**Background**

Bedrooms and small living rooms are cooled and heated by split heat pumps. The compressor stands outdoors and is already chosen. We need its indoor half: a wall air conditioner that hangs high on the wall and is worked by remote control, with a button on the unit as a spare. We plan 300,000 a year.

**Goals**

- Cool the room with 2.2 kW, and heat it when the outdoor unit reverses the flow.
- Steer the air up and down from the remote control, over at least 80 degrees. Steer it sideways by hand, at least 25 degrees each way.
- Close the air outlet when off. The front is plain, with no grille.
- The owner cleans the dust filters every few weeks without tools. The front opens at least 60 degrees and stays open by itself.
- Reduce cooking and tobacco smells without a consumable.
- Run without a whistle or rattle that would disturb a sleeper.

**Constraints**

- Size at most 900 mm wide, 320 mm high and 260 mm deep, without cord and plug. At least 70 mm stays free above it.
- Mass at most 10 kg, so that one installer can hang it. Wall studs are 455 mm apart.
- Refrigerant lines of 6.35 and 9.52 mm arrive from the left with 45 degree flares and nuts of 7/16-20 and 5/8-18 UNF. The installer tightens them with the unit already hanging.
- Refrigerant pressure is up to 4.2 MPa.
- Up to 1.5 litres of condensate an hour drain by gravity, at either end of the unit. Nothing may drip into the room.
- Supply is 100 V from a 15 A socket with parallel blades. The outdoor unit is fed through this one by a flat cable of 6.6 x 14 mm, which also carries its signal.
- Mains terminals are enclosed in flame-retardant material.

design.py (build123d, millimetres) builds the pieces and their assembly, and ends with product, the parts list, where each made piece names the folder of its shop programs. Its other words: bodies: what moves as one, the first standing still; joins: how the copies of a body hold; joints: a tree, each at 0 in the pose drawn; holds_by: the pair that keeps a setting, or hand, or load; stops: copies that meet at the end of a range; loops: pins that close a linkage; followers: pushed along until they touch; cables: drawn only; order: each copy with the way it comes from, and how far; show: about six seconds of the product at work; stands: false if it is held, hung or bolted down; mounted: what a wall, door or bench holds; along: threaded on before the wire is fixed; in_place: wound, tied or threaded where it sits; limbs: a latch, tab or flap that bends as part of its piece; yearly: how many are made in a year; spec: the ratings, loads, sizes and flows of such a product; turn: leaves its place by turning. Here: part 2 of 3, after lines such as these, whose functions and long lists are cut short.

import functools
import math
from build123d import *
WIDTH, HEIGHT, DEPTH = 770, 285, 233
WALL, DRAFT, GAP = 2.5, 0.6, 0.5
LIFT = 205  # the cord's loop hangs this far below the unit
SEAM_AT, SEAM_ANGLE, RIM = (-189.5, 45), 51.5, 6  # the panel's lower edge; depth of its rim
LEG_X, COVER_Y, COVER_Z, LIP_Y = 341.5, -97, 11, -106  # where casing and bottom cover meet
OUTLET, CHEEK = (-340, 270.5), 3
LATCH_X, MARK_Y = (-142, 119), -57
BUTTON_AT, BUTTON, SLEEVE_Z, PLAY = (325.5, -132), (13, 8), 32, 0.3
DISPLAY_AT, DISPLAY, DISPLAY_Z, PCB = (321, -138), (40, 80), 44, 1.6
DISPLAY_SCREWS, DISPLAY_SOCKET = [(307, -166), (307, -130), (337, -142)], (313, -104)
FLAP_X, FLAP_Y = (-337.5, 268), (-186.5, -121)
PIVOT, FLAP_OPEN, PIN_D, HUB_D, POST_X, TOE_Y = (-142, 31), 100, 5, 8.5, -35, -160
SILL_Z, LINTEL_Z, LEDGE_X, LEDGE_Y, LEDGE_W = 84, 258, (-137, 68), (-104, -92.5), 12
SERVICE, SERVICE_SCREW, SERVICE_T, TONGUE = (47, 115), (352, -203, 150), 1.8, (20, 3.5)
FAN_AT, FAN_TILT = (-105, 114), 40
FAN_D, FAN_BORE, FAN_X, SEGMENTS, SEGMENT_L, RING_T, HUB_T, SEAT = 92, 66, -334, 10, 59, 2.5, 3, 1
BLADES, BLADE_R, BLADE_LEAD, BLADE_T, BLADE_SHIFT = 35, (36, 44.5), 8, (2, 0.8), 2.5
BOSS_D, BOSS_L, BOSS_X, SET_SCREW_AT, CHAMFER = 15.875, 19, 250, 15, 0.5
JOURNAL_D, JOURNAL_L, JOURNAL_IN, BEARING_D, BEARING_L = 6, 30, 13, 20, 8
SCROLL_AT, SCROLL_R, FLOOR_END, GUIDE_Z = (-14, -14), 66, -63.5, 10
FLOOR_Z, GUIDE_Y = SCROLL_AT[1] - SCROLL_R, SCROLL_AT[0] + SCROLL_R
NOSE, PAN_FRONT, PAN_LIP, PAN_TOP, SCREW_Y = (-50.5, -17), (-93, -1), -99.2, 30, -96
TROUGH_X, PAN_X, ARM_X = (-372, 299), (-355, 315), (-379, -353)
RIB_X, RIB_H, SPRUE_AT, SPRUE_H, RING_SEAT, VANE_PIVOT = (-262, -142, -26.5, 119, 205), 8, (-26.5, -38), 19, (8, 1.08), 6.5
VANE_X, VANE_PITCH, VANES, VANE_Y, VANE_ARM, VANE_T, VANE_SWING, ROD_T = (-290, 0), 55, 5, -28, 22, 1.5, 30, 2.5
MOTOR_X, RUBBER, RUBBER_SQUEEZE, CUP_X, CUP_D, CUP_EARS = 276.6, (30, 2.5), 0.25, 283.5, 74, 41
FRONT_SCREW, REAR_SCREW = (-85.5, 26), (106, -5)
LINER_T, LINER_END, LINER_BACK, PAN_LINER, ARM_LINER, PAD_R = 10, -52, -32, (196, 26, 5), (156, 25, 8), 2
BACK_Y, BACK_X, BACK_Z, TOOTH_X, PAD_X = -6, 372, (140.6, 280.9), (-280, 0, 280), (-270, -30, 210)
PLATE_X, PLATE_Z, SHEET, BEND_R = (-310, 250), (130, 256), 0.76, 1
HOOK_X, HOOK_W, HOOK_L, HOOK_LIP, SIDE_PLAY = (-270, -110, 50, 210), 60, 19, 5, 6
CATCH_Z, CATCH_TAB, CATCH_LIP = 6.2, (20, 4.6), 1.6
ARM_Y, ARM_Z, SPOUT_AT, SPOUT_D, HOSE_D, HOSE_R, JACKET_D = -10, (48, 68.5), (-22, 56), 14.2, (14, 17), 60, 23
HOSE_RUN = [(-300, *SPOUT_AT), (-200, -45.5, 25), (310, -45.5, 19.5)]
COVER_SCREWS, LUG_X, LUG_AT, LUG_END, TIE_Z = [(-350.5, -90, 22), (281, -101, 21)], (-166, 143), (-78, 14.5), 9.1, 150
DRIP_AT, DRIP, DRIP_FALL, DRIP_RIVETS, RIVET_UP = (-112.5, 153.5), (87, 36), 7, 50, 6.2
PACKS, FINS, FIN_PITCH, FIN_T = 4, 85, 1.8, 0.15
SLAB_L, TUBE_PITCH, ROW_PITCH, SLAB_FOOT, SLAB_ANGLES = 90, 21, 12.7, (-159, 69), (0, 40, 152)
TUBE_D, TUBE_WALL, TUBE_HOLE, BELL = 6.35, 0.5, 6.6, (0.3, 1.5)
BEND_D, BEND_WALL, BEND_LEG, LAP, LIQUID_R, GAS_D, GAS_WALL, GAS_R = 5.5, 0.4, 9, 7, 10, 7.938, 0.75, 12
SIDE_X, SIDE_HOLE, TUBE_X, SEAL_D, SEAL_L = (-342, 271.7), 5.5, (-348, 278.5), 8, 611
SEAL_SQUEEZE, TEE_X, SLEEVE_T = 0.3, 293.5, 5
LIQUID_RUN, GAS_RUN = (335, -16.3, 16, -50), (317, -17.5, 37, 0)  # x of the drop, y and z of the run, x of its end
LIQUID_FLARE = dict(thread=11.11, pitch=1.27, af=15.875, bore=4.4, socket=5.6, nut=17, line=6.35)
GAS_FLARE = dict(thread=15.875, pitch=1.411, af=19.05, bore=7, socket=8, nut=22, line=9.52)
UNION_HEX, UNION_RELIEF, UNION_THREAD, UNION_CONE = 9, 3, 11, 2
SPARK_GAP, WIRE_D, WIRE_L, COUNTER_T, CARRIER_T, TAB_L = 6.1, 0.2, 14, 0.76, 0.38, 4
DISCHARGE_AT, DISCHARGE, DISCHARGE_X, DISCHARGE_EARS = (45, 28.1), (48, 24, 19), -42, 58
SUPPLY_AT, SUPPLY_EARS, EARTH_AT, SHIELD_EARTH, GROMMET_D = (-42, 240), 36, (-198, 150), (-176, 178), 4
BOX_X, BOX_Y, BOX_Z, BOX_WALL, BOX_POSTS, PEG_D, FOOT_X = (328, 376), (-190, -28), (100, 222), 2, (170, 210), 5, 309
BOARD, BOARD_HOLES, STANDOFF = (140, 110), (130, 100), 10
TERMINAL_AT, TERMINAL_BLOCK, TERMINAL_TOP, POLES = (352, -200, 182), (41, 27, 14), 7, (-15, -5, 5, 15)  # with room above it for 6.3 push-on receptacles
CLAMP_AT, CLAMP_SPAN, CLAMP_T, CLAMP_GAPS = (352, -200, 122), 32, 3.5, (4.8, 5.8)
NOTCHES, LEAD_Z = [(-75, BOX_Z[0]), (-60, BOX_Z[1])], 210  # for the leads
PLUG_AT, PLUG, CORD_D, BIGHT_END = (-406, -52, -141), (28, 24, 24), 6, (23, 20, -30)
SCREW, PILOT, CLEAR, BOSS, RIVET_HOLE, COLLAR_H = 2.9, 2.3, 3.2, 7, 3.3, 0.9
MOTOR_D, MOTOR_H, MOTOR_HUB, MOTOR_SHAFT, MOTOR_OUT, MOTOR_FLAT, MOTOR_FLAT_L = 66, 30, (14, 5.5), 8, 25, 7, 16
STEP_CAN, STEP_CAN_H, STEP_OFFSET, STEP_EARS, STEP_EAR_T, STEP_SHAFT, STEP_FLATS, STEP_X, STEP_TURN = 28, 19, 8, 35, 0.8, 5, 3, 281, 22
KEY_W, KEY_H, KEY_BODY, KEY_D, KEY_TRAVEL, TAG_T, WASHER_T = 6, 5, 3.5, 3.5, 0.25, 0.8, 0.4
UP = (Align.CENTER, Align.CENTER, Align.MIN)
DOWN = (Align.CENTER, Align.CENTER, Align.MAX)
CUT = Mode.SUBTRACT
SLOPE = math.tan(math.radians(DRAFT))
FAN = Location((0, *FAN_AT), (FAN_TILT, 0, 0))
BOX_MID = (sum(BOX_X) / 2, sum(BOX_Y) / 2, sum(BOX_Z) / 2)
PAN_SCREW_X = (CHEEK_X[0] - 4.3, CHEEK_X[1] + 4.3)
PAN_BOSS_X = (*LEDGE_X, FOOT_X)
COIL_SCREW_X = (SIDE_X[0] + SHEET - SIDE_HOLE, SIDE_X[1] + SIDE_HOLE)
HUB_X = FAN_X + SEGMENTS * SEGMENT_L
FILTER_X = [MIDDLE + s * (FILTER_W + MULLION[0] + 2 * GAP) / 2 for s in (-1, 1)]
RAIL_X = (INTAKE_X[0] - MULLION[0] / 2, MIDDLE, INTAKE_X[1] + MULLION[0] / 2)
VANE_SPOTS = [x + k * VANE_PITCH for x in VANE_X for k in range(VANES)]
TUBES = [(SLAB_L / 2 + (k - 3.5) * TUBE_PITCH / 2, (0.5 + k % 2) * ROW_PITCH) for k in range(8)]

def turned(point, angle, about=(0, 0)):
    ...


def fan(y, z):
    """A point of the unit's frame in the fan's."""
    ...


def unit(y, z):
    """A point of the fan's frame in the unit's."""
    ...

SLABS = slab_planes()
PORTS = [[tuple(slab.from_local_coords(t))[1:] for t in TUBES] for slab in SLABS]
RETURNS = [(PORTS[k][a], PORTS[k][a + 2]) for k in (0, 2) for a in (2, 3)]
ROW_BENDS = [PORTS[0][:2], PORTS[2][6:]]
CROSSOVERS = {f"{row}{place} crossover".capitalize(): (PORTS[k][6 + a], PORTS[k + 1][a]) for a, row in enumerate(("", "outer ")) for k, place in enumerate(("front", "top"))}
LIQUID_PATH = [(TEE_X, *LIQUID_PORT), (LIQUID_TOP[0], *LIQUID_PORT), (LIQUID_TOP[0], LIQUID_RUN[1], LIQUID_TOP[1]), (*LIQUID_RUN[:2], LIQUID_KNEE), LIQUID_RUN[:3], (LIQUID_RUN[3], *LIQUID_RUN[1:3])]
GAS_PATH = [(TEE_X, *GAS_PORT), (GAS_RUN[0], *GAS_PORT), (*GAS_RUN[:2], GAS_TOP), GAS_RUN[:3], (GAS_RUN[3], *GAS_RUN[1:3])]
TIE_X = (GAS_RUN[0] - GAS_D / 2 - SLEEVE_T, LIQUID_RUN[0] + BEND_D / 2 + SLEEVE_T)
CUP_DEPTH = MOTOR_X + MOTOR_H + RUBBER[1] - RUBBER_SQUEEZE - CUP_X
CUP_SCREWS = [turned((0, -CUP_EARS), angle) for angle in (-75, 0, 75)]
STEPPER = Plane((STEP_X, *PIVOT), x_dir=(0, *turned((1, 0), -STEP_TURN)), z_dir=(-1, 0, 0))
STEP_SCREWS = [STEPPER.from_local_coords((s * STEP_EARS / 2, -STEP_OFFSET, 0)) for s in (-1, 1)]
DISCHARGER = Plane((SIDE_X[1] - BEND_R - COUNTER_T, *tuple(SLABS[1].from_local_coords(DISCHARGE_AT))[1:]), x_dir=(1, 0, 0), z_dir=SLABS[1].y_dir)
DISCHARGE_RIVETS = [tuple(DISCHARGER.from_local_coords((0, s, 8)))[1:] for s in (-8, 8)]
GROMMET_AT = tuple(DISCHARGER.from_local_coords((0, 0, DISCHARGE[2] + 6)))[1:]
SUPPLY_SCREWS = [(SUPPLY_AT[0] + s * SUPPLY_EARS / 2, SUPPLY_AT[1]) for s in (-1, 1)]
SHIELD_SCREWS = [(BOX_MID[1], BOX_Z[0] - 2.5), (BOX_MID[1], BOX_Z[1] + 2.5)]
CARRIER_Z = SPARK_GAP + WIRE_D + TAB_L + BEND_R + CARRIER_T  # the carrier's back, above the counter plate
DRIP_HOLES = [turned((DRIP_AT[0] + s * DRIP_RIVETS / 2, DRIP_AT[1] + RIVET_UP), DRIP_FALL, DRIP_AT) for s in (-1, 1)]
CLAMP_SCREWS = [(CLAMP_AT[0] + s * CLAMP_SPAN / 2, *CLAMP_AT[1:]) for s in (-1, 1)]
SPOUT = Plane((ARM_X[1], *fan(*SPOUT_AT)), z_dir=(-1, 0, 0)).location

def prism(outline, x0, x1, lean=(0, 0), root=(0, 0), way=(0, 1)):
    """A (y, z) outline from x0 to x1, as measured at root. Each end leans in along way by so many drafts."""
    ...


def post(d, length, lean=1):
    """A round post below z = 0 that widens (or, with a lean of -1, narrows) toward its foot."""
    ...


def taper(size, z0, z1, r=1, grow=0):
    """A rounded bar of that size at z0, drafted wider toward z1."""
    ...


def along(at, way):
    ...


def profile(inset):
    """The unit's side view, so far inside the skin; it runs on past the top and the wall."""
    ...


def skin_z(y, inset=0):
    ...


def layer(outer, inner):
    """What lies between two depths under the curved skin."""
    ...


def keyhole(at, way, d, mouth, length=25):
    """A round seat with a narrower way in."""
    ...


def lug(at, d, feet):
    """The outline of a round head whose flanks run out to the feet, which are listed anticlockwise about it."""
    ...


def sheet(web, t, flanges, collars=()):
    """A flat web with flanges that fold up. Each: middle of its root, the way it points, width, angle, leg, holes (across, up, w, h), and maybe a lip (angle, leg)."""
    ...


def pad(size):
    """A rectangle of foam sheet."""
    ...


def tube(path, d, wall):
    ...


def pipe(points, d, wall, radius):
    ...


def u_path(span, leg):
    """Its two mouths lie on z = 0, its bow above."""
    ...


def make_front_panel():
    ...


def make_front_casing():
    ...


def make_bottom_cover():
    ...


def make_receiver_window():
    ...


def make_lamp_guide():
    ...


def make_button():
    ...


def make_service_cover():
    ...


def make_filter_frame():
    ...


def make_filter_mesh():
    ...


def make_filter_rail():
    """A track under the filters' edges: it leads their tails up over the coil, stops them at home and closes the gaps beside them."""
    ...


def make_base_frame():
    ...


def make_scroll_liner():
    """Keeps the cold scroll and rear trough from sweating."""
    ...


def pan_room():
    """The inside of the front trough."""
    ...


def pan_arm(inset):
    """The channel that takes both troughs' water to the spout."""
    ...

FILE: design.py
def make_drain_pan():
    with BuildPart() as pan:
        floor, lip = pan_room(), PAN_FRONT[1] + WALL
        add(prism([NOSE, (NOSE[0] - 0.4, GUIDE_Z), floor[1], floor[0], floor[4], (PAN_FRONT[0] + 2.15, PAN_TOP), (PAN_FRONT[0] + 0.35, PAN_TOP), (PAN_FRONT[0], lip),
                   (PAN_LIP + 0.7, lip), (PAN_LIP, lip - 0.7), (PAN_LIP, PAN_FRONT[1]), PAN_FRONT], *PAN_X, (1, 1)))
        add(pan_arm(0))
        add(SPOUT * Pos(0, 0, 2) * post(SPOUT_D + 0.45, 26, -1))
        add([pan_arm(WALL), prism(floor, ARM_X[1] - 5, ARM_X[1] + 5), SPOUT * Pos(0, 0, 5) * post(10, 32)], mode=CUT)
        add(prism([(NOSE[0] - 1.5, NOSE[1] + 1.5), fan(-137, 72), (PAN_FRONT[0] + 1.5, 21), (PAN_FRONT[0] + 1.5, PAN_FRONT[1] + 1)], PAN_X[1] - 3, PAN_X[1] - 1, (1, 1)))  # end dam
        for x in COIL_SCREW_X:  # the coil's bosses stand inside the trough, so that its side plates drip there
            add(Pos(x, *FRONT_SCREW) * post(2 * SCREW, 30) & prism([NOSE, floor[2], floor[3], (PAN_FRONT[0] + 1, PAN_FRONT[1] + 0.5)], *PAN_X))
            add(Pos(x, *FRONT_SCREW) * post(PILOT + 0.1, 14, -1), mode=CUT)
        for x in PAN_BOSS_X:  # bosses for the casing and the electrical box, cored from below
            add(Pos(x, SCREW_Y, PAN_TOP) * post(2 * SCREW, PAN_TOP - lip + 0.5))
            add(prism([(SCREW_Y, lip - 1), (SCREW_Y, PAN_TOP), (PAN_FRONT[0] + 1, PAN_TOP), (PAN_FRONT[0] + 1, lip - 1)], x - 2.8, x + 2.8, (1, 1), (0, PAN_TOP)))
            add([Pos(x, SCREW_Y, PAN_TOP) * post(PILOT + 0.1, 11, -1), Pos(x, SCREW_Y + 0.3, PAN_TOP - 13) * post(4, PAN_TOP)], mode=CUT)
        with Locations([(x, SCREW_Y, 0) for x in PAN_SCREW_X]):
            Cylinder(CLEAR / 2, 6, mode=CUT)
        with Locations((-LEG_X - 9, PAN_LIP)):  # clears the casing's leg
            Box(20, 0.8, 6, mode=CUT)
        # centre post of the flap, with its pin: its toe stops the flap shut, its heel open
        toe = fan(TOE_Y, skin_z(TOE_Y, WALL))
        heel = fan(*turned((FLAP_Y[1] - 0.7, skin_z(FLAP_Y[1] - 0.7, WALL)), FLAP_OPEN, PIVOT))
        feet = [heel, (heel[0] + 1, NOSE[1] + 4.5), (PAN_FRONT[0], PAN_FRONT[1] + 1), (toe[0] - 1, PAN_FRONT[1] + 1), toe]
        add(prism(lug(fan(*PIVOT), 9, feet), POST_X - 1.5, POST_X + 1.5, (1, 1), fan(*PIVOT), (0, -1)))
        y, z = fan(*PIVOT)
        add(along((POST_X, y, z), (1, 0, 0)) * rod(PIN_D, 7))
        add(prism([(y - 2.3, z + 7.5), (y + 2.3, z + 7.5), (y + 2.6, -4), (y - 2.6, -4)], POST_X, POST_X + 7, (0, 1), (y, z), (0, -1)))  # gusset
    return pan.part


def make_pan_liner():
    return pad(PAN_LINER)


def make_arm_liner():
    return pad(ARM_LINER)


def make_flap():
    y, z = PIVOT
    with BuildPart() as flap:
        with Locations((sum(FLAP_X) / 2, sum(FLAP_Y) / 2)):
            add(taper((FLAP_X[1] - FLAP_X[0] - 0.7, FLAP_Y[1] - FLAP_Y[0] - 0.7), 50, 5, 2))
        add(layer(0, WALL), mode=Mode.INTERSECT)
        outline = lug(PIVOT, 12, [(y - 14, skin_z(y - 14, 1)), (y + 7, skin_z(y + 7, 1))])
        for x in (FLAP_X[0] + 1.7, POST_X + 4, FLAP_X[1] - 1.7):
            add(prism(outline, x - 1.2, x + 1.2, (1, 1), PIVOT))
        add(prism(keyhole(PIVOT, 0, PIN_D + 0.3, PIN_D + 0.3, 10), POST_X, POST_X + 8), mode=CUT)  # a fork, which goes on the post's pin while the flap is open
        with Locations(along((FLAP_X[0] + 1.7, y, z), (-1, 0, 0))):
            Cylinder(PIN_D / 2, 8, align=UP)
        add(along((STEP_X - 4, y, z), (1, 0, 0)) * post(HUB_D - 0.2, STEP_X - 3 - FLAP_X[1]))
        with BuildSketch(STEPPER):  # socket for the motor's two flats
            Circle(STEP_SHAFT / 2 + 0.08)
            Rectangle(2 * STEP_SHAFT, STEP_FLATS + 0.15, mode=Mode.INTERSECT)
        extrude(amount=STEP_X - FLAP_X[1] + 5, mode=CUT)
    return flap.part


def make_vane():
    with BuildPart() as vane:
        z = -VANE_PIVOT - 0.15
        with BuildSketch(Plane.XZ):  # split pivot with a barb, whose two flats let it pass the hole when the prongs close
            Polygon((0, 1.5), (3.5, 1.5), (3.5, 0), (1.9, 0), (1.9, z), (2.4, z), (2.4, z - 0.45), (1.6, z - 2.05), (0, z - 2.05), align=None)
        revolve(axis=Axis.Z)
        Box(8, 1.5, 10, align=DOWN, mode=CUT)
        with Locations((0, 0, z)), GridLocations(4.6, 1, 2, 1):
            Box(2, 6, 3, align=DOWN, mode=CUT)
        tail = -VANE_ARM - 2
        add(prism([(20, 1.5), (4, 1), (-8, 1), (-9, ROD_T + 0.4), (tail, ROD_T + 0.4), (tail, 48), (-17, 48), (-6, 41), (10, 29), (20, 12)], -VANE_T / 2, VANE_T / 2))
        with Locations((0, -VANE_ARM, 0.2)):  # pin for the link rod, which lies under the tail
            Cylinder(1.5, ROD_T + 2, align=UP)
    return vane.part


def make_link_rod():
    with BuildPart() as rod:
        with BuildSketch():
            SlotCenterToCenter((VANES - 1) * VANE_PITCH, 7)
            with GridLocations(VANE_PITCH, 1, VANES, 1):
                Circle(1.7, mode=CUT)
        extrude(amount=ROD_T)
        with Locations((VANE_PITCH / 2, 0)):
            add(taper((8, 3), 10, 1, 0.5))  # finger tab
    return rod.part


def wall_plate_web():
    with BuildSketch() as web:
        with Locations((PLATE_X[0], PLATE_Z[0])):
            Rectangle(PLATE_X[1] - PLATE_X[0], PLATE_Z[1] - PLATE_Z[0], align=Align.MIN)
        with Locations([(x, CATCH_Z + SHEET + BEND_R) for x in LATCH_X]):
            Rectangle(60, PLATE_Z[0], align=(Align.CENTER, Align.MIN))
        fillet(web.vertices(), 5)
        with Locations((sum(PLATE_X) / 2, 0)):  # for wall screws, to suit studs 455 apart
            with Locations((0, PLATE_Z[1] - 9), (0, 160)), GridLocations(65, 1, 8, 1):
                SlotOverall(22, 4.6, mode=CUT)
            with Locations((0, 193)), GridLocations(260, 1, 3, 1):
                Circle(3, mode=CUT)
        with Locations([(x, 32) for x in LATCH_X]):
            SlotOverall(22, 4.6, rotation=90, mode=CUT)
    return web.sketch


PLATE_FLANGES = [*[((x, PLATE_Z[1]), 90, HOOK_W, FAN_TILT, HOOK_L, [], (-FAN_TILT, HOOK_LIP)) for x in HOOK_X],
                 *[((x, CATCH_Z + SHEET + BEND_R), -90, CATCH_TAB[0], 90, CATCH_TAB[1], [], (90, CATCH_LIP)) for x in LATCH_X]]
PLATE_RIBS, PLATE_RIB = [(sum(PLATE_X) / 2 + s * 130, z) for s in (-1, 1) for z in (143, 193)], (190, 8, 2)


def make_wall_plate():
    length, width, high = PLATE_RIB
    with BuildPart() as plate:
        add(sheet(wall_plate_web(), SHEET, PLATE_FLANGES))
        for z, mode in ((SHEET, Mode.ADD), (0, CUT)):
            with BuildSketch(Plane.XY.offset(z)), Locations(PLATE_RIBS):
                RectangleRounded(length + 2 * high, width + 2 * high, 3 + high)
            extrude(amount=high, taper=45, mode=mode)
    return plate.part


# ---- Fan: each piece lies along z, and turns clockwise about it

def blade_seat(z):
    """A ring groove that takes the next segment's blade tips."""
    with BuildPart() as seat:
        with BuildSketch(Plane.XY.offset(z)):
            Circle(BLADE_R[1] + 0.1)
            Circle(BLADE_R[0], mode=CUT)
        extrude(amount=SEAT)
    return seat.part


def make_fan_segment(end=False):
    with BuildPart() as blade:
        with BuildSketch(Plane.XY.offset(RING_T)):
            camber = Edge.make_three_point_arc((BLADE_R[0], 0), turned((sum(BLADE_R) / 2 + 0.6, 0), -BLADE_LEAD / 3), turned((BLADE_R[1], 0), -BLADE_LEAD))
            with BuildLine():
                sides = [ThreePointArc(*[camber @ u + (camber % u).rotate(Axis.Z, a) * BLADE_T[0] / 2 for u in (0, 0.5, 1)]) for a in (-90, 90)]
                for u in (0, 1):
                    Line(sides[0] @ u, sides[1] @ u)
            make_face()
        length = SEGMENT_L + SEAT - RING_T
        extrude(amount=length, dir=(0, 0, 1), taper=math.degrees(math.atan((BLADE_T[0] - BLADE_T[1]) / 2 / length)))
    with BuildPart() as segment:
        Cylinder(FAN_D / 2, RING_T, align=UP)
        with Locations([Rot(0, 0, 360 * k / BLADES + BLADE_SHIFT * math.sin(6 * math.pi * k / BLADES)) for k in range(BLADES)]):  # an uneven pitch doesn't whistle
            add(blade.part)
        if end:
            add(Pos(0, 0, JOURNAL_IN + 2) * post(2 * JOURNAL_D, JOURNAL_IN))  # moulded round the journal's knurl
            Cylinder(JOURNAL_D / 2, JOURNAL_IN, align=UP, mode=CUT)
        else:
            Cylinder(FAN_BORE / 2, RING_T, align=UP, mode=CUT)
            add(blade_seat(0), mode=CUT)
    return segment.part


def make_fan_end_segment():
    return make_fan_segment(end=True)


def make_fan_hub():
    with BuildPart() as hub:
        Cylinder(FAN_D / 2, HUB_T, align=UP)
        add(post(BOSS_D + 5, HUB_X - BOSS_X, -1))
        add(blade_seat(0), mode=CUT)
        Cylinder(BOSS_D / 2, 30, mode=CUT)
    return hub.part


def make_fan_boss():
    with BuildPart() as boss:
        Cylinder(BOSS_D / 2, BOSS_L, align=UP)
        chamfer(boss.edges().sort_by(Axis.Z)[-1], CHAMFER)
        Cylinder(MOTOR_SHAFT / 2 + 0.01, BOSS_L, align=UP, mode=CUT)
        with Locations(along((0, 0, SET_SCREW_AT), (1, 0, 0))):
            Cylinder(1.5, BOSS_D, align=UP, mode=CUT)  # M3
    return boss.part


def make_journal():
    with BuildPart() as journal:
        Cylinder(JOURNAL_D / 2, JOURNAL_L, align=UP)
        chamfer(journal.edges().sort_by(Axis.Z)[0], CHAMFER)
    return journal.part

def make_bearing_rubber():
    r, w = BEARING_D / 2, CHEEK / 2 + 0.1
    with BuildPart() as rubber:
        with BuildSketch(Plane.XZ):
            Polygon((4, -BEARING_L / 2), (r + 3, -BEARING_L / 2), (r + 3, -w), (r + 0.6, -w), (r + 0.6, 0), (3.9, 0), align=None)
            mirror(about=Plane.XZ)
        revolve(axis=Axis.Z)
    return rubber.part


def make_motor_rubber():
    """One on each of the motor's hubs."""
    (d, length), (flange, t) = MOTOR_HUB, RUBBER
    return turned_part((d / 2 - 0.1, 0), (flange / 2, 0), (flange / 2, t), (BEARING_D / 2 + 0.5, t), (BEARING_D / 2 + 0.5, length - 0.5), (BEARING_D / 2 - 0.2, length + 0.5), (d / 2 - 0.1, length + 0.5))

def make_motor_cover():
    """Holds the motor's outer rubber, and presses the inner one to the cheek. It comes off to the right, and the motor after it."""
    with BuildPart() as cover:
        with BuildSketch():
            Circle(CUP_D / 2)
        extrude(amount=CUP_DEPTH + WALL, taper=1)
        with BuildSketch():
            for at in CUP_SCREWS:
                add(lug(at, 9, [turned((0.8 * at[0], 0.8 * at[1]), angle) for angle in (16, -16)]))
        extrude(amount=WALL)
        with BuildSketch():
            Circle(CUP_D / 2 - 2)
        extrude(amount=CUP_DEPTH, taper=1, mode=CUT)
        Cylinder(BEARING_D / 2, 100, mode=CUT)
        with PolarLocations(25, 6, 30):  # for air and the leads
            Cylinder(6, 100, mode=CUT)
        with Locations(CUP_SCREWS):
            Cylinder(CLEAR / 2, 10, mode=CUT)
    return cover.part


# ---- Coil

def make_fin_stack():
    with BuildPart() as stack:
        with Locations([(0, 0, k * FIN_PITCH) for k in range(FINS)]):
            Box(SLAB_L, 2 * ROW_PITCH, FIN_T, align=Align.MIN)
        with Locations(TUBES):
            Cylinder(TUBE_HOLE / 2 + FIN_T, (FINS - 1) * FIN_PITCH + FIN_T, align=UP)  # collars; the tubes are expanded into them
            Cylinder(TUBE_HOLE / 2, FINS * FIN_PITCH, align=UP, mode=CUT)
    return stack.part


def side_plate_web(right=True):
    """Its front edge falls all the way into the front trough."""
    rear, front, y = REAR_SCREW[1] + SHEET + BEND_R, FRONT_SCREW[1] + SHEET + BEND_R, FRONT_SCREW[0]
    with BuildSketch() as web:
        Polygon((NOSE[0] + 1.5, 0.3), (GUIDE_Y - 1, 0.3), (GUIDE_Y - 0.7, GUIDE_Z + 1), (GUIDE_Y + 4, GUIDE_Z + 1), fan(-53, 142.5), fan(-26, 146),
                (REAR_SCREW[0] - 7, rear), (REAR_SCREW[0] + 6, rear), fan(-12, 192), fan(-12, 276), fan(-206, 261), fan(-220, 175), fan(-221, 125), fan(-212, 96),
                (y - 4.6, 34), (y - 4.6, front), (y + 5.5, front), (y + 5.5, 15), (y - 4, 15), (y - 4, 3.5), fan(-154, 66), (NOSE[0] - 4.3, GUIDE_Z + 1), (NOSE[0] + 1.2, GUIDE_Z + 1), align=None)
        fillet(web.vertices(), 0.8)
        Circle(BEARING_D / 2, mode=CUT)
        for d, spots in ((TUBE_HOLE, sum(PORTS, [])), (RIVET_HOLE, DRIP_HOLES + DISCHARGE_RIVETS * right), (GROMMET_D, [GROMMET_AT] * right)):
            for at in spots:
                with Locations(fan(*at)):
                    Circle(d / 2, mode=CUT)
    return web.sketch if right else Sketch([-(Rot(0, 180, 0) * web.face())])


def side_flanges(side):
    return [((side * y, z + SHEET + BEND_R), -90, 7, 90, 8, [(0, SIDE_HOLE - SHEET - BEND_R, CLEAR, CLEAR)]) for y, z in (REAR_SCREW, FRONT_SCREW)]


SIDE_COLLARS = [fan(*p) for p in (*SUPPLY_SCREWS, EARTH_AT)]


def make_side_plate():
    return sheet(side_plate_web(), SHEET, side_flanges(1), SIDE_COLLARS)


def make_left_side_plate():
    return sheet(side_plate_web(False), SHEET, side_flanges(-1))


DRIP_FLOOR = DRIP[1] - 2 * (SHEET + BEND_R)
DRIP_FLANGES = [((0, s * DRIP_FLOOR / 2), s * 90, DRIP[0] - 4, 90, 11, [(u * DRIP_RIVETS / 2, RIVET_UP - SHEET - BEND_R, RIVET_HOLE, RIVET_HOLE) for u in (-1, 1)]) for s in (-1, 1)]


def drip_plate_web():
    with BuildSketch() as web:
        RectangleRounded(DRIP[0], DRIP_FLOOR, 1)
    return web.sketch


def make_drip_plate():
    """A chute under the tubes' bends: it keeps their drops off motor and bearing, and leads them to the front trough."""
    return sheet(drip_plate_web(), SHEET, DRIP_FLANGES)


def hairpin_blank():
    return tube(u_path(TUBE_PITCH, TUBE_X[1] - TUBE_X[0]), TUBE_D, TUBE_WALL)


def make_hairpin():
    """Laced with room to spare, then expanded into the fins and belled at its mouths."""
    r, bore, end = TUBE_HOLE / 2, math.sqrt(TUBE_HOLE ** 2 / 4 - TUBE_WALL * (TUBE_D - TUBE_WALL)), TUBE_X[1] - SIDE_X[0] + 1
    leg = turned_part((bore + BELL[0], 0), (r + BELL[0], 0), (r, BELL[1]), (r, end), (TUBE_D / 2, end + 2), (TUBE_D / 2 - TUBE_WALL, end + 2), (bore, end), (bore, BELL[1]))
    with BuildPart() as hairpin:
        add(Pos(0, 0, end + 2) * tube(u_path(TUBE_PITCH, TUBE_X[1] - TUBE_X[0] - end - 2), TUBE_D, TUBE_WALL))
        with GridLocations(TUBE_PITCH, 1, 2, 1):
            add(leg)
    return hairpin.part


def make_return_bend(ends=RETURNS[0]):
    return tube(u_path(math.dist(*ends), BEND_LEG), BEND_D, BEND_WALL)


def make_row_bend():
    return make_return_bend(ROW_BENDS[0])


def make_front_crossover():
    return make_return_bend(CROSSOVERS["Front crossover"])


def make_top_crossover():
    return make_return_bend(CROSSOVERS["Top crossover"])


def make_outer_front_crossover():
    return make_return_bend(CROSSOVERS["Outer front crossover"])


def make_outer_top_crossover():
    return make_return_bend(CROSSOVERS["Outer top crossover"])


def make_liquid_pipe():
    return pipe(LIQUID_PATH, BEND_D, BEND_WALL, LIQUID_R)


def make_gas_pipe():
    return pipe(GAS_PATH, GAS_D, GAS_WALL, GAS_R)


def make_coil_seal():
    with BuildPart() as seal:
        Cylinder(SEAL_D / 2, SEAL_L, align=UP)
    return seal.part


def union_outline(thread, pitch, bore, **_):
    """Radius and height, from the hexagon's shoulder to the cone's tip."""
    root, z = thread / 2 - 0.7 * pitch, UNION_HEX + UNION_RELIEF
    tip = z + UNION_THREAD + UNION_CONE
    return [(root, UNION_HEX), (root, z), (thread / 2, z), (thread / 2, tip - (thread - bore) / 2 + 0.3), (bore / 2 + 0.3, tip)]


def make_union(flare):
    outline = union_outline(**flare)
    with BuildPart() as union:
        with BuildSketch():
            RegularPolygon(flare["af"] / 2, 6, major_radius=False)
        extrude(amount=UNION_HEX)
        with BuildSketch(Plane.XZ):
            Polygon((0, UNION_HEX), *outline, (0, outline[-1][1]), align=None)
        revolve(axis=Axis.Z)
        Cylinder(flare["bore"] / 2, 60, mode=CUT)
        Cylinder(flare["socket"] / 2, LAP, align=UP, mode=CUT)
    return union.part


def make_liquid_union():
    return make_union(LIQUID_FLARE)


def make_gas_union():
    return make_union(GAS_FLARE)


# ---- Discharge unit

def counter_plate_web():
    with BuildSketch() as web:
        RectangleRounded(2 * -DISCHARGE_X - 6, 34, 1, align=(Align.MAX, Align.CENTER))
        with Locations((DISCHARGE_X, 0)), GridLocations(DISCHARGE_EARS, 1, 2, 1):
            Circle(CLEAR / 2, mode=CUT)
    return web.sketch


COUNTER_FLANGES = [((0, 0), 0, 30, 90, 13, [(s, 8 - COUNTER_T - BEND_R, RIVET_HOLE, RIVET_HOLE) for s in (-8, 8)])]


def make_counter_plate():
    return sheet(counter_plate_web(), COUNTER_T, COUNTER_FLANGES)


def carrier_web():
    with BuildSketch() as web:
        RectangleRounded(38, 10, 1)
        with GridLocations(26, 1, 2, 1):
            Circle(1.2, mode=CUT)
    return web.sketch


CARRIER_FLANGES = [*[((x, 5), 90, 6, 90, TAB_L, []) for x in (-10, 10)], ((0, -5), -90, 34, 90, 2.5, [])]


def make_electrode_carrier():
    return sheet(carrier_web(), CARRIER_T, CARRIER_FLANGES)


def make_discharge_cover():
    length, width, high = DISCHARGE
    with BuildPart() as cover:
        add(taper((length, width), high, 0, 3))
        with BuildSketch():
            SlotCenterToCenter(DISCHARGE_EARS, 8)
        extrude(amount=2, taper=1)
        with Locations((0, 0, 9.5)), GridLocations(DISCHARGE_EARS, 1, 2, 1):  # bosses for the counter plate
            add(post(6.2, 8))
            add(post(PILOT, 10), mode=CUT)
        add(taper((length, width), high - 1.5, -1, 3, -1.5), mode=CUT)
        with Locations([(s * 13, 0, CARRIER_Z) for s in (-1, 1)]):
            add(Rot(180, 0, 0) * post(4.6, high - 1 - CARRIER_Z))
            add(Rot(180, 0, 0) * post(1.85, 6.7, -1), mode=CUT)
        with Locations((0, 0, high)), GridLocations(5, 1, 4, 1):  # air slots
            Box(2, width - 8, 4, mode=CUT)
        with BuildSketch(Plane.XZ), GridLocations(6, 1, 6, 1):
            Trapezoid(2.6, 12, 88, align=(Align.CENTER, Align.MIN))
        extrude(amount=width, both=True, mode=CUT)
    return cover.part


# ---- Electrics

def box_shell(inset):
    """The box's form, drafted toward its open right side."""
    size = [b - a for a, b in (BOX_Y, BOX_Z)]
    return Plane((BOX_X[0], *BOX_MID[1:]), x_dir=(0, 1, 0), z_dir=(1, 0, 0)) * taper(size, inset, BOX_X[1] - BOX_X[0] + inset, 4, -inset)


def box_hood():
    """Walls in the terminals and the cord clamp. It reaches through the casing's opening, which so bears the cord's pull."""
    x, z = BOX_MID[0], BOX_MID[2]
    with BuildPart() as hood:
        with Locations(Plane.XZ.location * Pos(x, z)):
            add(taper([size - 2 * GAP for size in SERVICE], DEPTH - RIM, -BOX_Y[0] - 1, 3))
            add(taper((TERMINAL_BLOCK[0] + 0.3, SERVICE[1] - 5.7), -BOX_Y[0] - 2, DEPTH), mode=CUT)
        add(prism(profile(RIM + GAP + 0.2), *BOX_X), mode=Mode.INTERSECT)
        # notches for the cables, the earth leads and the service cover's tongue
        for size, up, start in (((25, 10), BOX_Z[0] + 4, 192), ((60, 4), LEAD_Z, 202), ((TONGUE[0] + 1, 10), BOX_Z[1] - 4, 211)):
            add(Plane.XZ.location * Pos(x, up) * taper(size, start, DEPTH), mode=CUT)
    return hood.part


def box_foot():
    """The arm that is screwed to the drain pan."""
    low, y = PAN_TOP - 0.21, BOX_Y[0] + 4
    with BuildPart() as foot:
        with BuildSketch(FAN * Plane.YZ.offset(BOX_X[0] + 1).location):
            Polygon((SCREW_Y - 4, low), (SCREW_Y + 8, low), fan(y, 99), fan(y, 125), fan(y - 3, 125), fan(y - 3, 99.8), (SCREW_Y + 7, low + WALL + 0.42), (SCREW_Y - 4, low + WALL + 0.42), align=None)
        extrude(amount=BOX_X[0] + 6 - FOOT_X, dir=(-1, 0, 0), taper=DRAFT)
        split(bisect_by=Plane((BOX_X[0] + 1, y, 0), z_dir=(1, -SLOPE, 0)), keep=Keep.BOTTOM)
        with BuildSketch(FAN * Pos(FOOT_X - 5, SCREW_Y, PAN_TOP - 1)):
            SlotCenterToCenter(10, CLEAR)
        extrude(amount=5, mode=CUT)
    return foot.part


def lead_window():
    return Plane.XZ.location * Pos(BOX_MID[0], LEAD_Z) * taper((24, 7), -BOX_Y[0] - BOX_WALL - 0.1, 200, 2)


def make_electrical_box():
    front, wall = BOX_Y[0] + 1, TERMINAL_BLOCK[0] / 2 + 1
    with BuildPart() as box:
        add([box_shell(0), box_hood()])
        for y, z in SHIELD_SCREWS:
            add(along((BOX_X[1], y, z), (1, 0, 0)) * post(BOSS, 9.5, -1))
        # the terminal block lies on two ribs, and the hood's walls keep it from turning
        x, y, z = TERMINAL_AT
        for dx in (POLES[0], POLES[-1]):
            add(Plane.XZ.location * Pos(x + dx, z + TERMINAL_TOP - TERMINAL_BLOCK[1] / 2) * taper((1.6, TERMINAL_BLOCK[1] - 2), -y, -front, 0.5))
        # a stepped rib bites the cord at the left, and the outdoor unit's flat cable (6.6 x 14) at the right
        x, y, z = CLAMP_AT
        for gap, ends in zip(CLAMP_GAPS, ((x - wall, x - 2.5), (x - 2.5, x + wall))):
            add(prism([(y + gap, z - 1), (front, z - 1.1), (front, z + 1.1), (y + gap, z + 1)], *ends))
        for x, y, z in (TERMINAL_AT, *CLAMP_SCREWS, SERVICE_SCREW):
            seat = along((x, y, z), (0, -1, 0))
            add(seat * post(BOSS - 1, front - y))
            add(seat * post(PILOT + 0.1, front - y - 1.5, -1), mode=CUT)
        # two pegs enter the back wall, and one screw through the foot holds the box: it comes out to the front
        for z in BOX_POSTS:
            seat = along((BOX_MID[0], BACK_Y - WALL, z), (0, 1, 0))
            add([seat * post(BOSS + 1, BACK_Y - WALL - BOX_Y[1] + 1), seat * Pos(0, 0, 5) * post(PEG_D - 0.1, 6)])
            add(seat * Pos(0, 0, 5) * post(2.6, BACK_Y - WALL - BOX_Y[1] + 4.5, -1), mode=CUT)
        add(box_foot())
        add([box_shell(BOX_WALL), lead_window()], mode=CUT)
        for y, z in SHIELD_SCREWS:
            add(along((BOX_X[1], y, z), (1, 0, 0)) * post(PILOT + 0.1, 10, -1), mode=CUT)
        with Locations(Plane((BOX_X[0] + STANDOFF, *BOX_MID[1:]), x_dir=(0, 1, 0), z_dir=(1, 0, 0))), GridLocations(*BOARD_HOLES, 2, 2):
            add(post(6, STANDOFF - 1))
            add(post(PILOT + 0.1, STANDOFF - 1.4, -1), mode=CUT)
        for at in NOTCHES:
            add(along((BOX_X[1] - 10, *at), (1, 0, 0)) * taper((12, 12), 0, 11, 1), mode=CUT)
    return box.part


def make_cord_clamp():
    with BuildPart() as clamp:
        with BuildSketch():
            RectangleRounded(CLAMP_SPAN + 8.5, 10, 3)
        extrude(amount=CLAMP_T, taper=1)
        with GridLocations(CLAMP_SPAN, 1, 2, 1):
            Cylinder(CLEAR / 2, 10, mode=CUT)
    return clamp.part


def shield_web():
    with BuildSketch() as web:
        with Locations(BOX_MID[1:]):
            RectangleRounded(BOX_Y[1] - BOX_Y[0] + 1, BOX_Z[1] - BOX_Z[0] + 1, 4)
            SlotCenterToCenter(math.dist(*SHIELD_SCREWS), 12, rotation=90)
            with GridLocations(12, 80, 9, 2):
                SlotOverall(24, 2.5, rotation=90, mode=CUT)
        with Locations(SHIELD_SCREWS):
            Circle(CLEAR / 2, mode=CUT)
    return web.sketch


def make_box_shield():
    return sheet(shield_web(), SHEET, [], [SHIELD_EARTH])


def board(size, holes):
    with BuildPart() as part:
        Box(*size, PCB, align=UP)
        with Locations(holes):
            Cylinder(CLEAR / 2, 10, mode=CUT)
    return part.part


def on_display(x, y):
    """A point of the unit's plan on the display board, which lies face down."""
    return x - DISPLAY_AT[0], DISPLAY_AT[1] - y


BOARD_SCREWS = [(s * BOARD_HOLES[0] / 2, t * BOARD_HOLES[1] / 2) for s in (-1, 1) for t in (-1, 1)]


def make_control_board():
    return board(BOARD, BOARD_SCREWS)


def make_display_board():
    return board(DISPLAY, [on_display(*p) for p in DISPLAY_SCREWS])


# ---- Bought parts

def turned_part(*outline):
    with BuildPart() as part:
        with BuildSketch(Plane.XZ):
            Polygon(*outline, align=None)
        revolve(axis=Axis.Z)
    return part.part


def rod(d, length):
    return Solid.make_cylinder(d / 2, length)


def make_screw(d, length, tapping=True):
    tip = (0.1 * d, 0.8 * d) if tapping else (0.39 * d, 0.12 * d)
    with BuildPart() as screw:
        add(turned_part((0, -length), (tip[0], -length), (d / 2, tip[1] - length), (d / 2, 0), (0.95 * d, 0), (0.95 * d, 0.45 * d), (0.62 * d, 0.8 * d), (0, 0.8 * d)))
        with Locations((0, 0, 0.8 * d)), PolarLocations(0, 2, angular_range=180):
            Box(d, 0.2 * d, 0.8 * d, mode=CUT)
    return screw.part


def make_motor():
    with BuildPart() as motor:
        Cylinder(MOTOR_D / 2, MOTOR_H, align=DOWN)
        fillet(motor.edges().filter_by(GeomType.CIRCLE), 4.5)
        with Locations((0, 0, -MOTOR_H / 2)):
            Cylinder(MOTOR_HUB[0] / 2, MOTOR_H + 2 * MOTOR_HUB[1])
        Cylinder(MOTOR_SHAFT / 2 + 0.05, 44, mode=CUT)
    return motor.part


def make_motor_shaft():
    with BuildPart() as shaft:
        add(Pos(0, 0, -21.9) * rod(MOTOR_SHAFT, MOTOR_OUT + 21.9))
        with Locations((MOTOR_FLAT, 0, MOTOR_OUT)):
            Box(MOTOR_SHAFT, MOTOR_SHAFT, MOTOR_FLAT_L, align=DOWN, mode=CUT)
    return shaft.part


def make_stepper():
    with BuildPart() as motor:
        with Locations((0, -STEP_OFFSET)):
            Cylinder(STEP_CAN / 2, STEP_CAN_H, align=DOWN)
        fillet(motor.edges().group_by(Axis.Z)[0], 0.8)
        with BuildSketch(), Locations((0, -STEP_OFFSET)):
            SlotCenterToCenter(STEP_EARS, 7)
            with GridLocations(STEP_EARS, 1, 2, 1):
                Circle(2.1, mode=CUT)
        extrude(amount=-STEP_EAR_T)
        Cylinder(4.5, 1.5, align=UP)
        Cylinder(STEP_SHAFT / 2 + 0.05, 12, mode=CUT)
    return motor.part


def make_stepper_cover():
    with BuildPart() as cover, Locations((0, -STEP_OFFSET, -1.5)):
        Box(14.6, 17, STEP_CAN_H - 2.5, align=(Align.CENTER, Align.MAX, Align.MAX))
        Cylinder(STEP_CAN / 2, STEP_CAN_H, align=DOWN, mode=CUT)
    return cover.part


def make_stepper_shaft():
    with BuildPart() as shaft:
        add(Pos(0, 0, -5.5) * rod(STEP_SHAFT, 15.5))
        with Locations([(0, s * (STEP_FLATS + STEP_SHAFT) / 2, 4) for s in (-1, 1)]):
            Box(STEP_SHAFT, STEP_SHAFT, 6, align=UP, mode=CUT)
    return shaft.part


def make_switch():
    with BuildPart() as switch:
        Box(KEY_W, KEY_W, KEY_BODY - 0.4, align=UP)
        Box(KEY_W - 0.3, KEY_W - 0.3, KEY_BODY, align=UP)
        with GridLocations(0.76 * KEY_W, 0.76 * KEY_W, 2, 2):
            Cylinder(0.42, KEY_BODY + 0.2, align=UP)
        with GridLocations(1, 4.5, 1, 2):  # terminals
            Box(KEY_W + 3, 0.7, 0.3, align=UP)
            Box(KEY_W + 1.4, 0.7, 1.3, align=UP)
        with Locations((0, 0, KEY_BODY)):
            Cylinder(KEY_D / 2 + 0.1, 2.6, mode=CUT)
    return switch.part

def make_flare_nut(flare):
    tip = union_outline(**flare)[-1]
    with BuildPart() as nut:
        with BuildSketch(Plane.XY.offset(UNION_HEX + UNION_RELIEF + 1)):
            RegularPolygon(flare["nut"] / 2, 6, major_radius=False)
        extrude(amount=17)
        r, bore = flare["thread"] / 2, flare["line"] / 2 + 0.1
        cone = tip[1] + tip[0] + 1.1  # room for the line's flared wall
        add(turned_part((0, 0), (r, 0), (r, cone - r), (bore, cone - bore), (bore, 40), (0, 40)), mode=CUT)
    return nut.part


def make_drain_hose():
    """It falls along the pipes' recess, at 1 in 95 or more, and is long enough to be bent out at either end."""
    return pipe([(ARM_X[1] + 9, *SPOUT_AT), *HOSE_RUN], HOSE_D[1], (HOSE_D[1] - HOSE_D[0]) / 2, HOSE_R)

def make_hose_sleeve():
    return pipe([(ARM_X[1] + 26, *SPOUT_AT), *HOSE_RUN[:-1], Vector(HOSE_RUN[-1]) - (Vector(HOSE_RUN[-1]) - HOSE_RUN[-2]).normalized() * 20], JACKET_D, (JACKET_D - HOSE_D[1]) / 2, HOSE_R)


def make_hose_tie():
    r = HOSE_D[1] / 2 - 0.2
    with BuildPart() as tie:
        Cylinder(r + 1.2, 3.6)
        with Locations((r + 0.2, 0, 0)):
            Box(4.6, 6.4, 6.2, align=(Align.MIN, Align.CENTER, Align.CENTER))
        Cylinder(r, 10, mode=CUT)
    return tie.part


def make_pipe_tie():
    """Straps both pipes to the back wall, so that no load on their tails reaches the coil's joints."""
    with BuildPart() as tie:
        for grow, mode in ((1, Mode.ADD), (-0.2, CUT)):
            with BuildSketch():
                Polygon((TIE_X[0] - grow, GAS_RUN[1]), (GAS_RUN[0], GAS_RUN[1] - GAS_D / 2 - SLEEVE_T - grow), (LIQUID_RUN[0], LIQUID_RUN[1] - BEND_D / 2 - SLEEVE_T - grow),
                        (TIE_X[1] + grow, LIQUID_RUN[1]), (TIE_X[1] + grow, BACK_Y + 0.2 + grow), (TIE_X[0] - grow, BACK_Y + 0.2 + grow), align=None)
                for run, d in ((GAS_RUN, GAS_D), (LIQUID_RUN, BEND_D)):
                    with Locations(run[:2]):
                        Circle(d / 2 + SLEEVE_T + grow)
            extrude(amount=1.8, both=True, mode=mode)
        with Locations((TIE_X[1] + 0.4, LIQUID_RUN[1], 0)):
            Box(4, 6.4, 6.2, align=(Align.MIN, Align.CENTER, Align.CENTER))
    return tie.part


def make_tee(flare):
    """A return bend with a socket for a pipe at its crown."""
    path, floor = u_path(TUBE_PITCH, BEND_LEG), TEE_X - TUBE_X[1] + LAP
    with BuildPart() as tee:
        with Locations((0, 0, floor + LAP)):
            Cylinder(flare["socket"] / 2 + 0.8, LAP + 6, align=DOWN)
        for d, mode in ((BEND_D, Mode.ADD), (BEND_D - 2 * BEND_WALL, CUT)):
            with BuildSketch(Plane(path @ 0, z_dir=path % 0)):
                Circle(d / 2)
            sweep(path=path, mode=mode)
        with Locations((0, 0, floor + LAP)):
            Cylinder(flare["socket"] / 2, LAP, align=DOWN, mode=CUT)
            Cylinder(flare["bore"] / 2, LAP + 3, align=DOWN, mode=CUT)
    return tee.part


def make_sleeve(path, d, radius):
    """Keeps a pipe from sweating, from its tee to its union."""
    return pipe([(TEE_X + LAP + 1, *path[0][1:]), *path[1:-1], Vector(path[-1]) + (LAP + 1, 0, 0)], d + 2 * SLEEVE_T, SLEEVE_T, radius)


def make_rivet():
    grip = 2 * SHEET
    return turned_part((0, 1.3), (1, 1.3), (3.35, 0.45), (3.35, 0), (1.6, 0), (1.6, -grip), (2.3, -grip - 1.3), (1.7, -grip - 3.2), (0, -grip - 4.5))


def make_terminal_block():
    """Each pole has twin tabs on top for the factory's leads, and below a clamp that is left free for the installer."""
    width, height, depth = TERMINAL_BLOCK
    with BuildPart() as block:
        with Locations((0, TERMINAL_TOP)):
            Box(width, height, depth, align=(Align.CENTER, Align.MAX, Align.MIN))
        Cylinder(CLEAR / 2, 40, mode=CUT)
        with Locations([(x, TERMINAL_TOP - height, depth) for x in POLES]):
            Box(7, 28, 14, mode=CUT)
        with Locations([(x, TERMINAL_TOP, z) for x in POLES for z in (4, 10)]):
            Box(6.3, 14, 0.8)
    return block.part


def make_supply():
    with BuildPart() as supply:
        Box(SUPPLY_EARS - 10, 20, 14, align=UP)
        with BuildSketch():
            SlotCenterToCenter(SUPPLY_EARS, 8)
            with GridLocations(SUPPLY_EARS, 1, 2, 1):
                Circle(CLEAR / 2, mode=CUT)
        extrude(amount=1.5)
    return supply.part


def make_coil_sensor():
    with BuildPart() as sensor:
        with BuildSketch():
            Circle(TUBE_HOLE / 2 + 0.6)
            add(keyhole((0, 0), 0, TUBE_HOLE, TUBE_HOLE - 1.2), mode=CUT)
        extrude(amount=4)
        with Locations((-TUBE_HOLE / 2 - 2.85, 0)):
            Cylinder(2.5, 16, align=UP)
    return sensor.part


def make_earth_tag():
    with BuildPart() as tag:
        with BuildSketch():
            Circle(3)
            Rectangle(3.5, 12, align=(Align.CENTER, Align.MAX))
            Circle(CLEAR / 2, mode=CUT)
        extrude(amount=TAG_T)
    return tag.part


def make_toothed_washer():
    with BuildPart() as washer:
        with BuildSketch():
            Circle(3)
            Circle(CLEAR / 2, mode=CUT)
            with PolarLocations(3, 8):
                Rectangle(1.2, 0.6, mode=CUT)
        extrude(amount=WASHER_T)
    return washer.part


def make_plug():
    """An angled plug, its face on x = 0, with the first bight of its cord."""
    drop = LIFT + PLUG_AT[2] - CORD_D / 2
    with BuildPart() as plug:
        Box(*PLUG, align=(Align.MIN, Align.CENTER, Align.CENTER))
        fillet(plug.edges(), 4)
        with Locations((17, 0, -PLUG[2] / 2)):
            Cone(6, 8, 26, align=DOWN)
            with Locations([(0, 0, -z) for z in (8, 12, 16, 20)]), GridLocations(12, 1, 2, 1):
                Box(8, 20, 1.2, mode=CUT)
        with BuildLine() as bight:
            FilletPolyline((17, 0, -30), (17, 0, -drop), (*BIGHT_END[:2], -drop), BIGHT_END, radius=9)
        with BuildSketch(Plane(bight.line @ 0, z_dir=bight.line % 0)):
            Circle(CORD_D / 2)
        sweep(path=bight.line)
    return plug.part


def make_plug_blades():
    with BuildPart() as blades:  # parallel blades for 125 V 15 A, JIS C 8303
        with GridLocations(1, 12.7, 1, 2):
            Box(16.7, 1.5, 6.35, align=(Align.MAX, Align.CENTER, Align.CENTER))
    return blades.part


# ---- Places in the product

UNIT = Pos(0, 0, LIFT)
AXIS = UNIT * FAN
CONTROL = UNIT * Plane((BOX_X[0] + STANDOFF, *BOX_MID[1:]), x_dir=(0, 1, 0), z_dir=(1, 0, 0)).location
PANEL_BOARD = UNIT * Location((*DISPLAY_AT, DISPLAY_Z + PCB), (180, 0, 0))
KEY = UNIT * Location((*BUTTON_AT, DISPLAY_Z), (180, 0, 0))
DISCHARGE_BASE = UNIT * DISCHARGER.location * Pos(DISCHARGE_X, 0, COUNTER_T)
CARRIER = DISCHARGE_BASE * Location((0, 0, CARRIER_Z), (180, 0, 0))
SEAL_HALF = SEAL_D * (1 - SEAL_SQUEEZE) / 2


def facing(x, way=1, frame=AXIS, at=(0, 0)):
    """A place on a plane across the unit, with z to the right (or left) and y up."""
    return frame * Plane((x, *at), x_dir=(0, way, 0), z_dir=(way, 0, 0)).location


def across(ends, x, way):
    """The place of a bent tube between two ports."""
    a, b = (Vector(x, *p) for p in ends)
    return UNIT * Plane((a + b) / 2, x_dir=b - a, z_dir=(way, 0, 0)).location


def wedge(k):
    """Where a foam cord lies in the gap between two slabs."""
    a, b = SLABS[k], SLABS[k + 1]
    half = math.radians(SLAB_ANGLES[k + 1] - SLAB_ANGLES[k]) / 2
    return UNIT * along(b.origin + (a.y_dir + b.y_dir).normalized() * SEAL_HALF / math.sin(half), (1, 0, 0))


def flare_place(run):
    return facing(run[3] + LAP, -1, UNIT, run[1:3]) * Rot(0, 0, 30)


MOTOR = facing(MOTOR_X, -1)
FRONT = Plane.XZ.location
TERMINAL, CLAMP = (UNIT * Pos(at) * FRONT for at in (TERMINAL_AT, CLAMP_AT))
SENSOR = UNIT * Plane((SIDE_X[1] + SHEET + 0.3, *ROW_BENDS[1][1]), x_dir=(0, -1, 0), z_dir=(1, 0, 0)).location  # halfway along the rear path, where it feels the boiling point
SEALS = [wedge(0), wedge(1), UNIT * SLABS[2].location * Pos(SLAB_L - 9, -SEAL_HALF)]  # the third closes on the scroll's lip
PAN_WALL = AXIS * Pos(0, PAN_FRONT[0], PAN_FRONT[1] + WALL) * Rot(90 - math.degrees(math.atan(0.35 / (PAN_TOP - PAN_FRONT[1] - WALL))), 0, 0)
PAN_LINERS = [PAN_WALL * Pos(sum(LEDGE_X) / 2 + k * (LEDGE_X[1] - LEDGE_X[0]), PAN_LINER[1] / 2 + 1) for k in (-1, 0, 1)]
ARM_FALL = Vector(0, ARM_Y, ARM_Z[0]) - Vector(0, *unit(*PAN_FRONT))
ARM_FLOOR = UNIT * Plane((sum(ARM_X) / 2, ARM_Y, ARM_Z[0]), x_dir=-ARM_FALL, z_dir=ARM_FALL.cross(Vector(1, 0, 0))).location * Pos(ARM_LINER[0] / 2 + 1, 0)
DRIP_PLATES = [UNIT * Pos(x, *DRIP_AT) * Rot(DRIP_FALL, 0, 0) * Rot(0, 0, 90) for x in (SIDE_X[0] - DRIP[1] / 2, SIDE_X[1] + SHEET + DRIP[1] / 2)]
EARTHS = [facing(SIDE_X[1] + SHEET, 1, UNIT, EARTH_AT), facing(BOX_X[1] + SHEET, 1, UNIT, SHIELD_EARTH) * Rot(0, 0, -90)]  # coil and shield
FASTENERS = {
    "Screw": {
        "pan": [AXIS * Pos(x, SCREW_Y, PAN_FRONT[1] + WALL) for x in PAN_SCREW_X],
        "motor": [facing(CUP_X + WALL, 1, AXIS, at) for at in CUP_SCREWS],
        "coil": [AXIS * Pos(x, y, z + SHEET) for x in COIL_SCREW_X for y, z in (REAR_SCREW, FRONT_SCREW)],
        "ears": [DISCHARGE_BASE * Location((s * DISCHARGE_EARS / 2, 0, -COUNTER_T), (180, 0, 0)) for s in (-1, 1)],  # their heads prop the plate on the fins
        "display": [UNIT * Pos(x, y, DISPLAY_Z + PCB) for x, y in DISPLAY_SCREWS],
        "cover": [UNIT * along((x + math.copysign(2, x), y, z), (x, 0, 0)) for x, y, z in COVER_SCREWS],
        "lugs": [UNIT * along((x, LUG_AT[0] + 2, LUG_AT[1]), (0, 1, 0)) for x in LUG_X],
        "board": [CONTROL * Pos(x, y, PCB) for x, y in BOARD_SCREWS],
        "box": [AXIS * Pos(FOOT_X, SCREW_Y, PAN_TOP + WALL)],
        "shield": [facing(BOX_X[1] + SHEET, 1, UNIT, at) for at in SHIELD_SCREWS],
        "clamp": [UNIT * Pos(at) * FRONT * Pos(0, 0, CLAMP_T) for at in CLAMP_SCREWS],
        "casing": [AXIS * Pos(x, SCREW_Y, PAN_TOP + WALL) for x in LEDGE_X],
        "service": [UNIT * Pos(SERVICE_SCREW) * FRONT * Pos(0, 0, 2)]},
    "Stepper screw": {"stepper": [facing(STEP_X + STEP_EAR_T, 1, UNIT, (p.Y, p.Z)) for p in STEP_SCREWS]},
    "Short screw": {
        "supply": [facing(SIDE_X[1] + SHEET + 1.5, 1, UNIT, at) for at in SUPPLY_SCREWS],
        **{name: [place * Pos(0, 0, WASHER_T + TAG_T)] for name, place in zip(("coil earth", "shield earth"), EARTHS)}},
    "Rivet": {
        "drip 1": [facing(SIDE_X[0] + SHEET, 1, UNIT, at) for at in DRIP_HOLES],
        "drip 2": [facing(SIDE_X[1], -1, UNIT, at) for at in DRIP_HOLES],
        "discharge": [facing(SIDE_X[1] + SHEET, 1, UNIT, at) for at in DISCHARGE_RIVETS]}}
PLACES = {name: sum(groups.values(), []) for name, groups in FASTENERS.items()}

if __name__ == "__main__":
    fin_stack, hairpin, return_bend, row_bend, seal = make_fin_stack(), make_hairpin(), make_return_bend(), make_row_bend(), make_coil_seal()
    segment, vane, link_rod, frame, mesh = make_fan_segment(), make_vane(), make_link_rod(), make_filter_frame(), make_filter_mesh()
    screw, stepper_screw, small_screw = make_screw(SCREW, 9.5), make_screw(3.5, 9.5), make_screw(2.2, 6.5)
    short_screw, rivet, drip_plate = make_screw(3, 4, False), make_rivet(), make_drip_plate()
    rail, pan_liner, motor_rubber = make_filter_rail(), make_pan_liner(), make_motor_rubber()
    wire, ring, tag, washer = rod(WIRE_D, WIRE_L), Solid.make_torus(2.75, 0.75), make_earth_tag(), make_toothed_washer()
    filters = [AXIS * Pos(x, 0, 0) for x in FILTER_X]
    assembly = Compound(children=[
        AXIS * make_base_frame(),  # Base frame-1
        AXIS * make_scroll_liner(),  # Scroll liner-1
        UNIT * make_front_casing(),  # Front casing-1
        UNIT * make_front_panel(),  # Front panel-1
        UNIT * make_bottom_cover(),  # Bottom cover-1
        UNIT * make_flap(),  # Flap-1
        UNIT * make_receiver_window(),  # Receiver window-1
        UNIT * make_lamp_guide(),  # Lamp guide-1
        UNIT * make_button(),  # Button-1
        UNIT * make_service_cover(),  # Service cover-1
        *[place * frame for place in filters],  # Filter frame
        *[place * mesh for place in filters],  # Filter mesh
        *[UNIT * Pos(x, 0, 0) * rail for x in RAIL_X],  # Filter rail
        UNIT * FRONT * make_wall_plate(),  # Wall plate-1
        AXIS * make_drain_pan(),  # Drain pan-1
        *[place * pan_liner for place in PAN_LINERS],  # Pan liner
        ARM_FLOOR * make_arm_liner(),  # Arm liner-1
        UNIT * make_drain_hose(),  # Drain hose-1
        UNIT * make_hose_sleeve(),  # Hose sleeve-1
        AXIS * SPOUT * Pos(0, 0, -16) * make_hose_tie(),  # Hose tie-1
        UNIT * STEPPER.location * make_stepper(),  # Flap motor-1
        UNIT * STEPPER.location * make_stepper_cover(),  # Flap motor cover-1
        UNIT * STEPPER.location * make_stepper_shaft(),  # Flap motor shaft-1
        *[AXIS * Pos(x, VANE_Y, FLOOR_Z) * vane for x in VANE_SPOTS],  # Vane
        *[AXIS * Pos(x + (VANES - 1) * VANE_PITCH / 2, VANE_Y - VANE_ARM, FLOOR_Z + 0.1) * link_rod for x in VANE_X],  # Link rod
        *[AXIS * Pos(x, VANE_Y, FLOOR_Z - RING_SEAT[1] / 2) * ring for x in VANE_X],  # Friction ring
        facing(FAN_X) * make_fan_end_segment(),  # Fan end segment-1
        *[facing(FAN_X + k * SEGMENT_L) * Rot(0, 0, 4 * k) * segment for k in range(1, SEGMENTS)],  # Fan segment
        facing(HUB_X) * make_fan_hub(),  # Fan hub-1
        facing(BOSS_X) * Rot(0, 0, 180) * make_fan_boss(),  # Fan boss-1
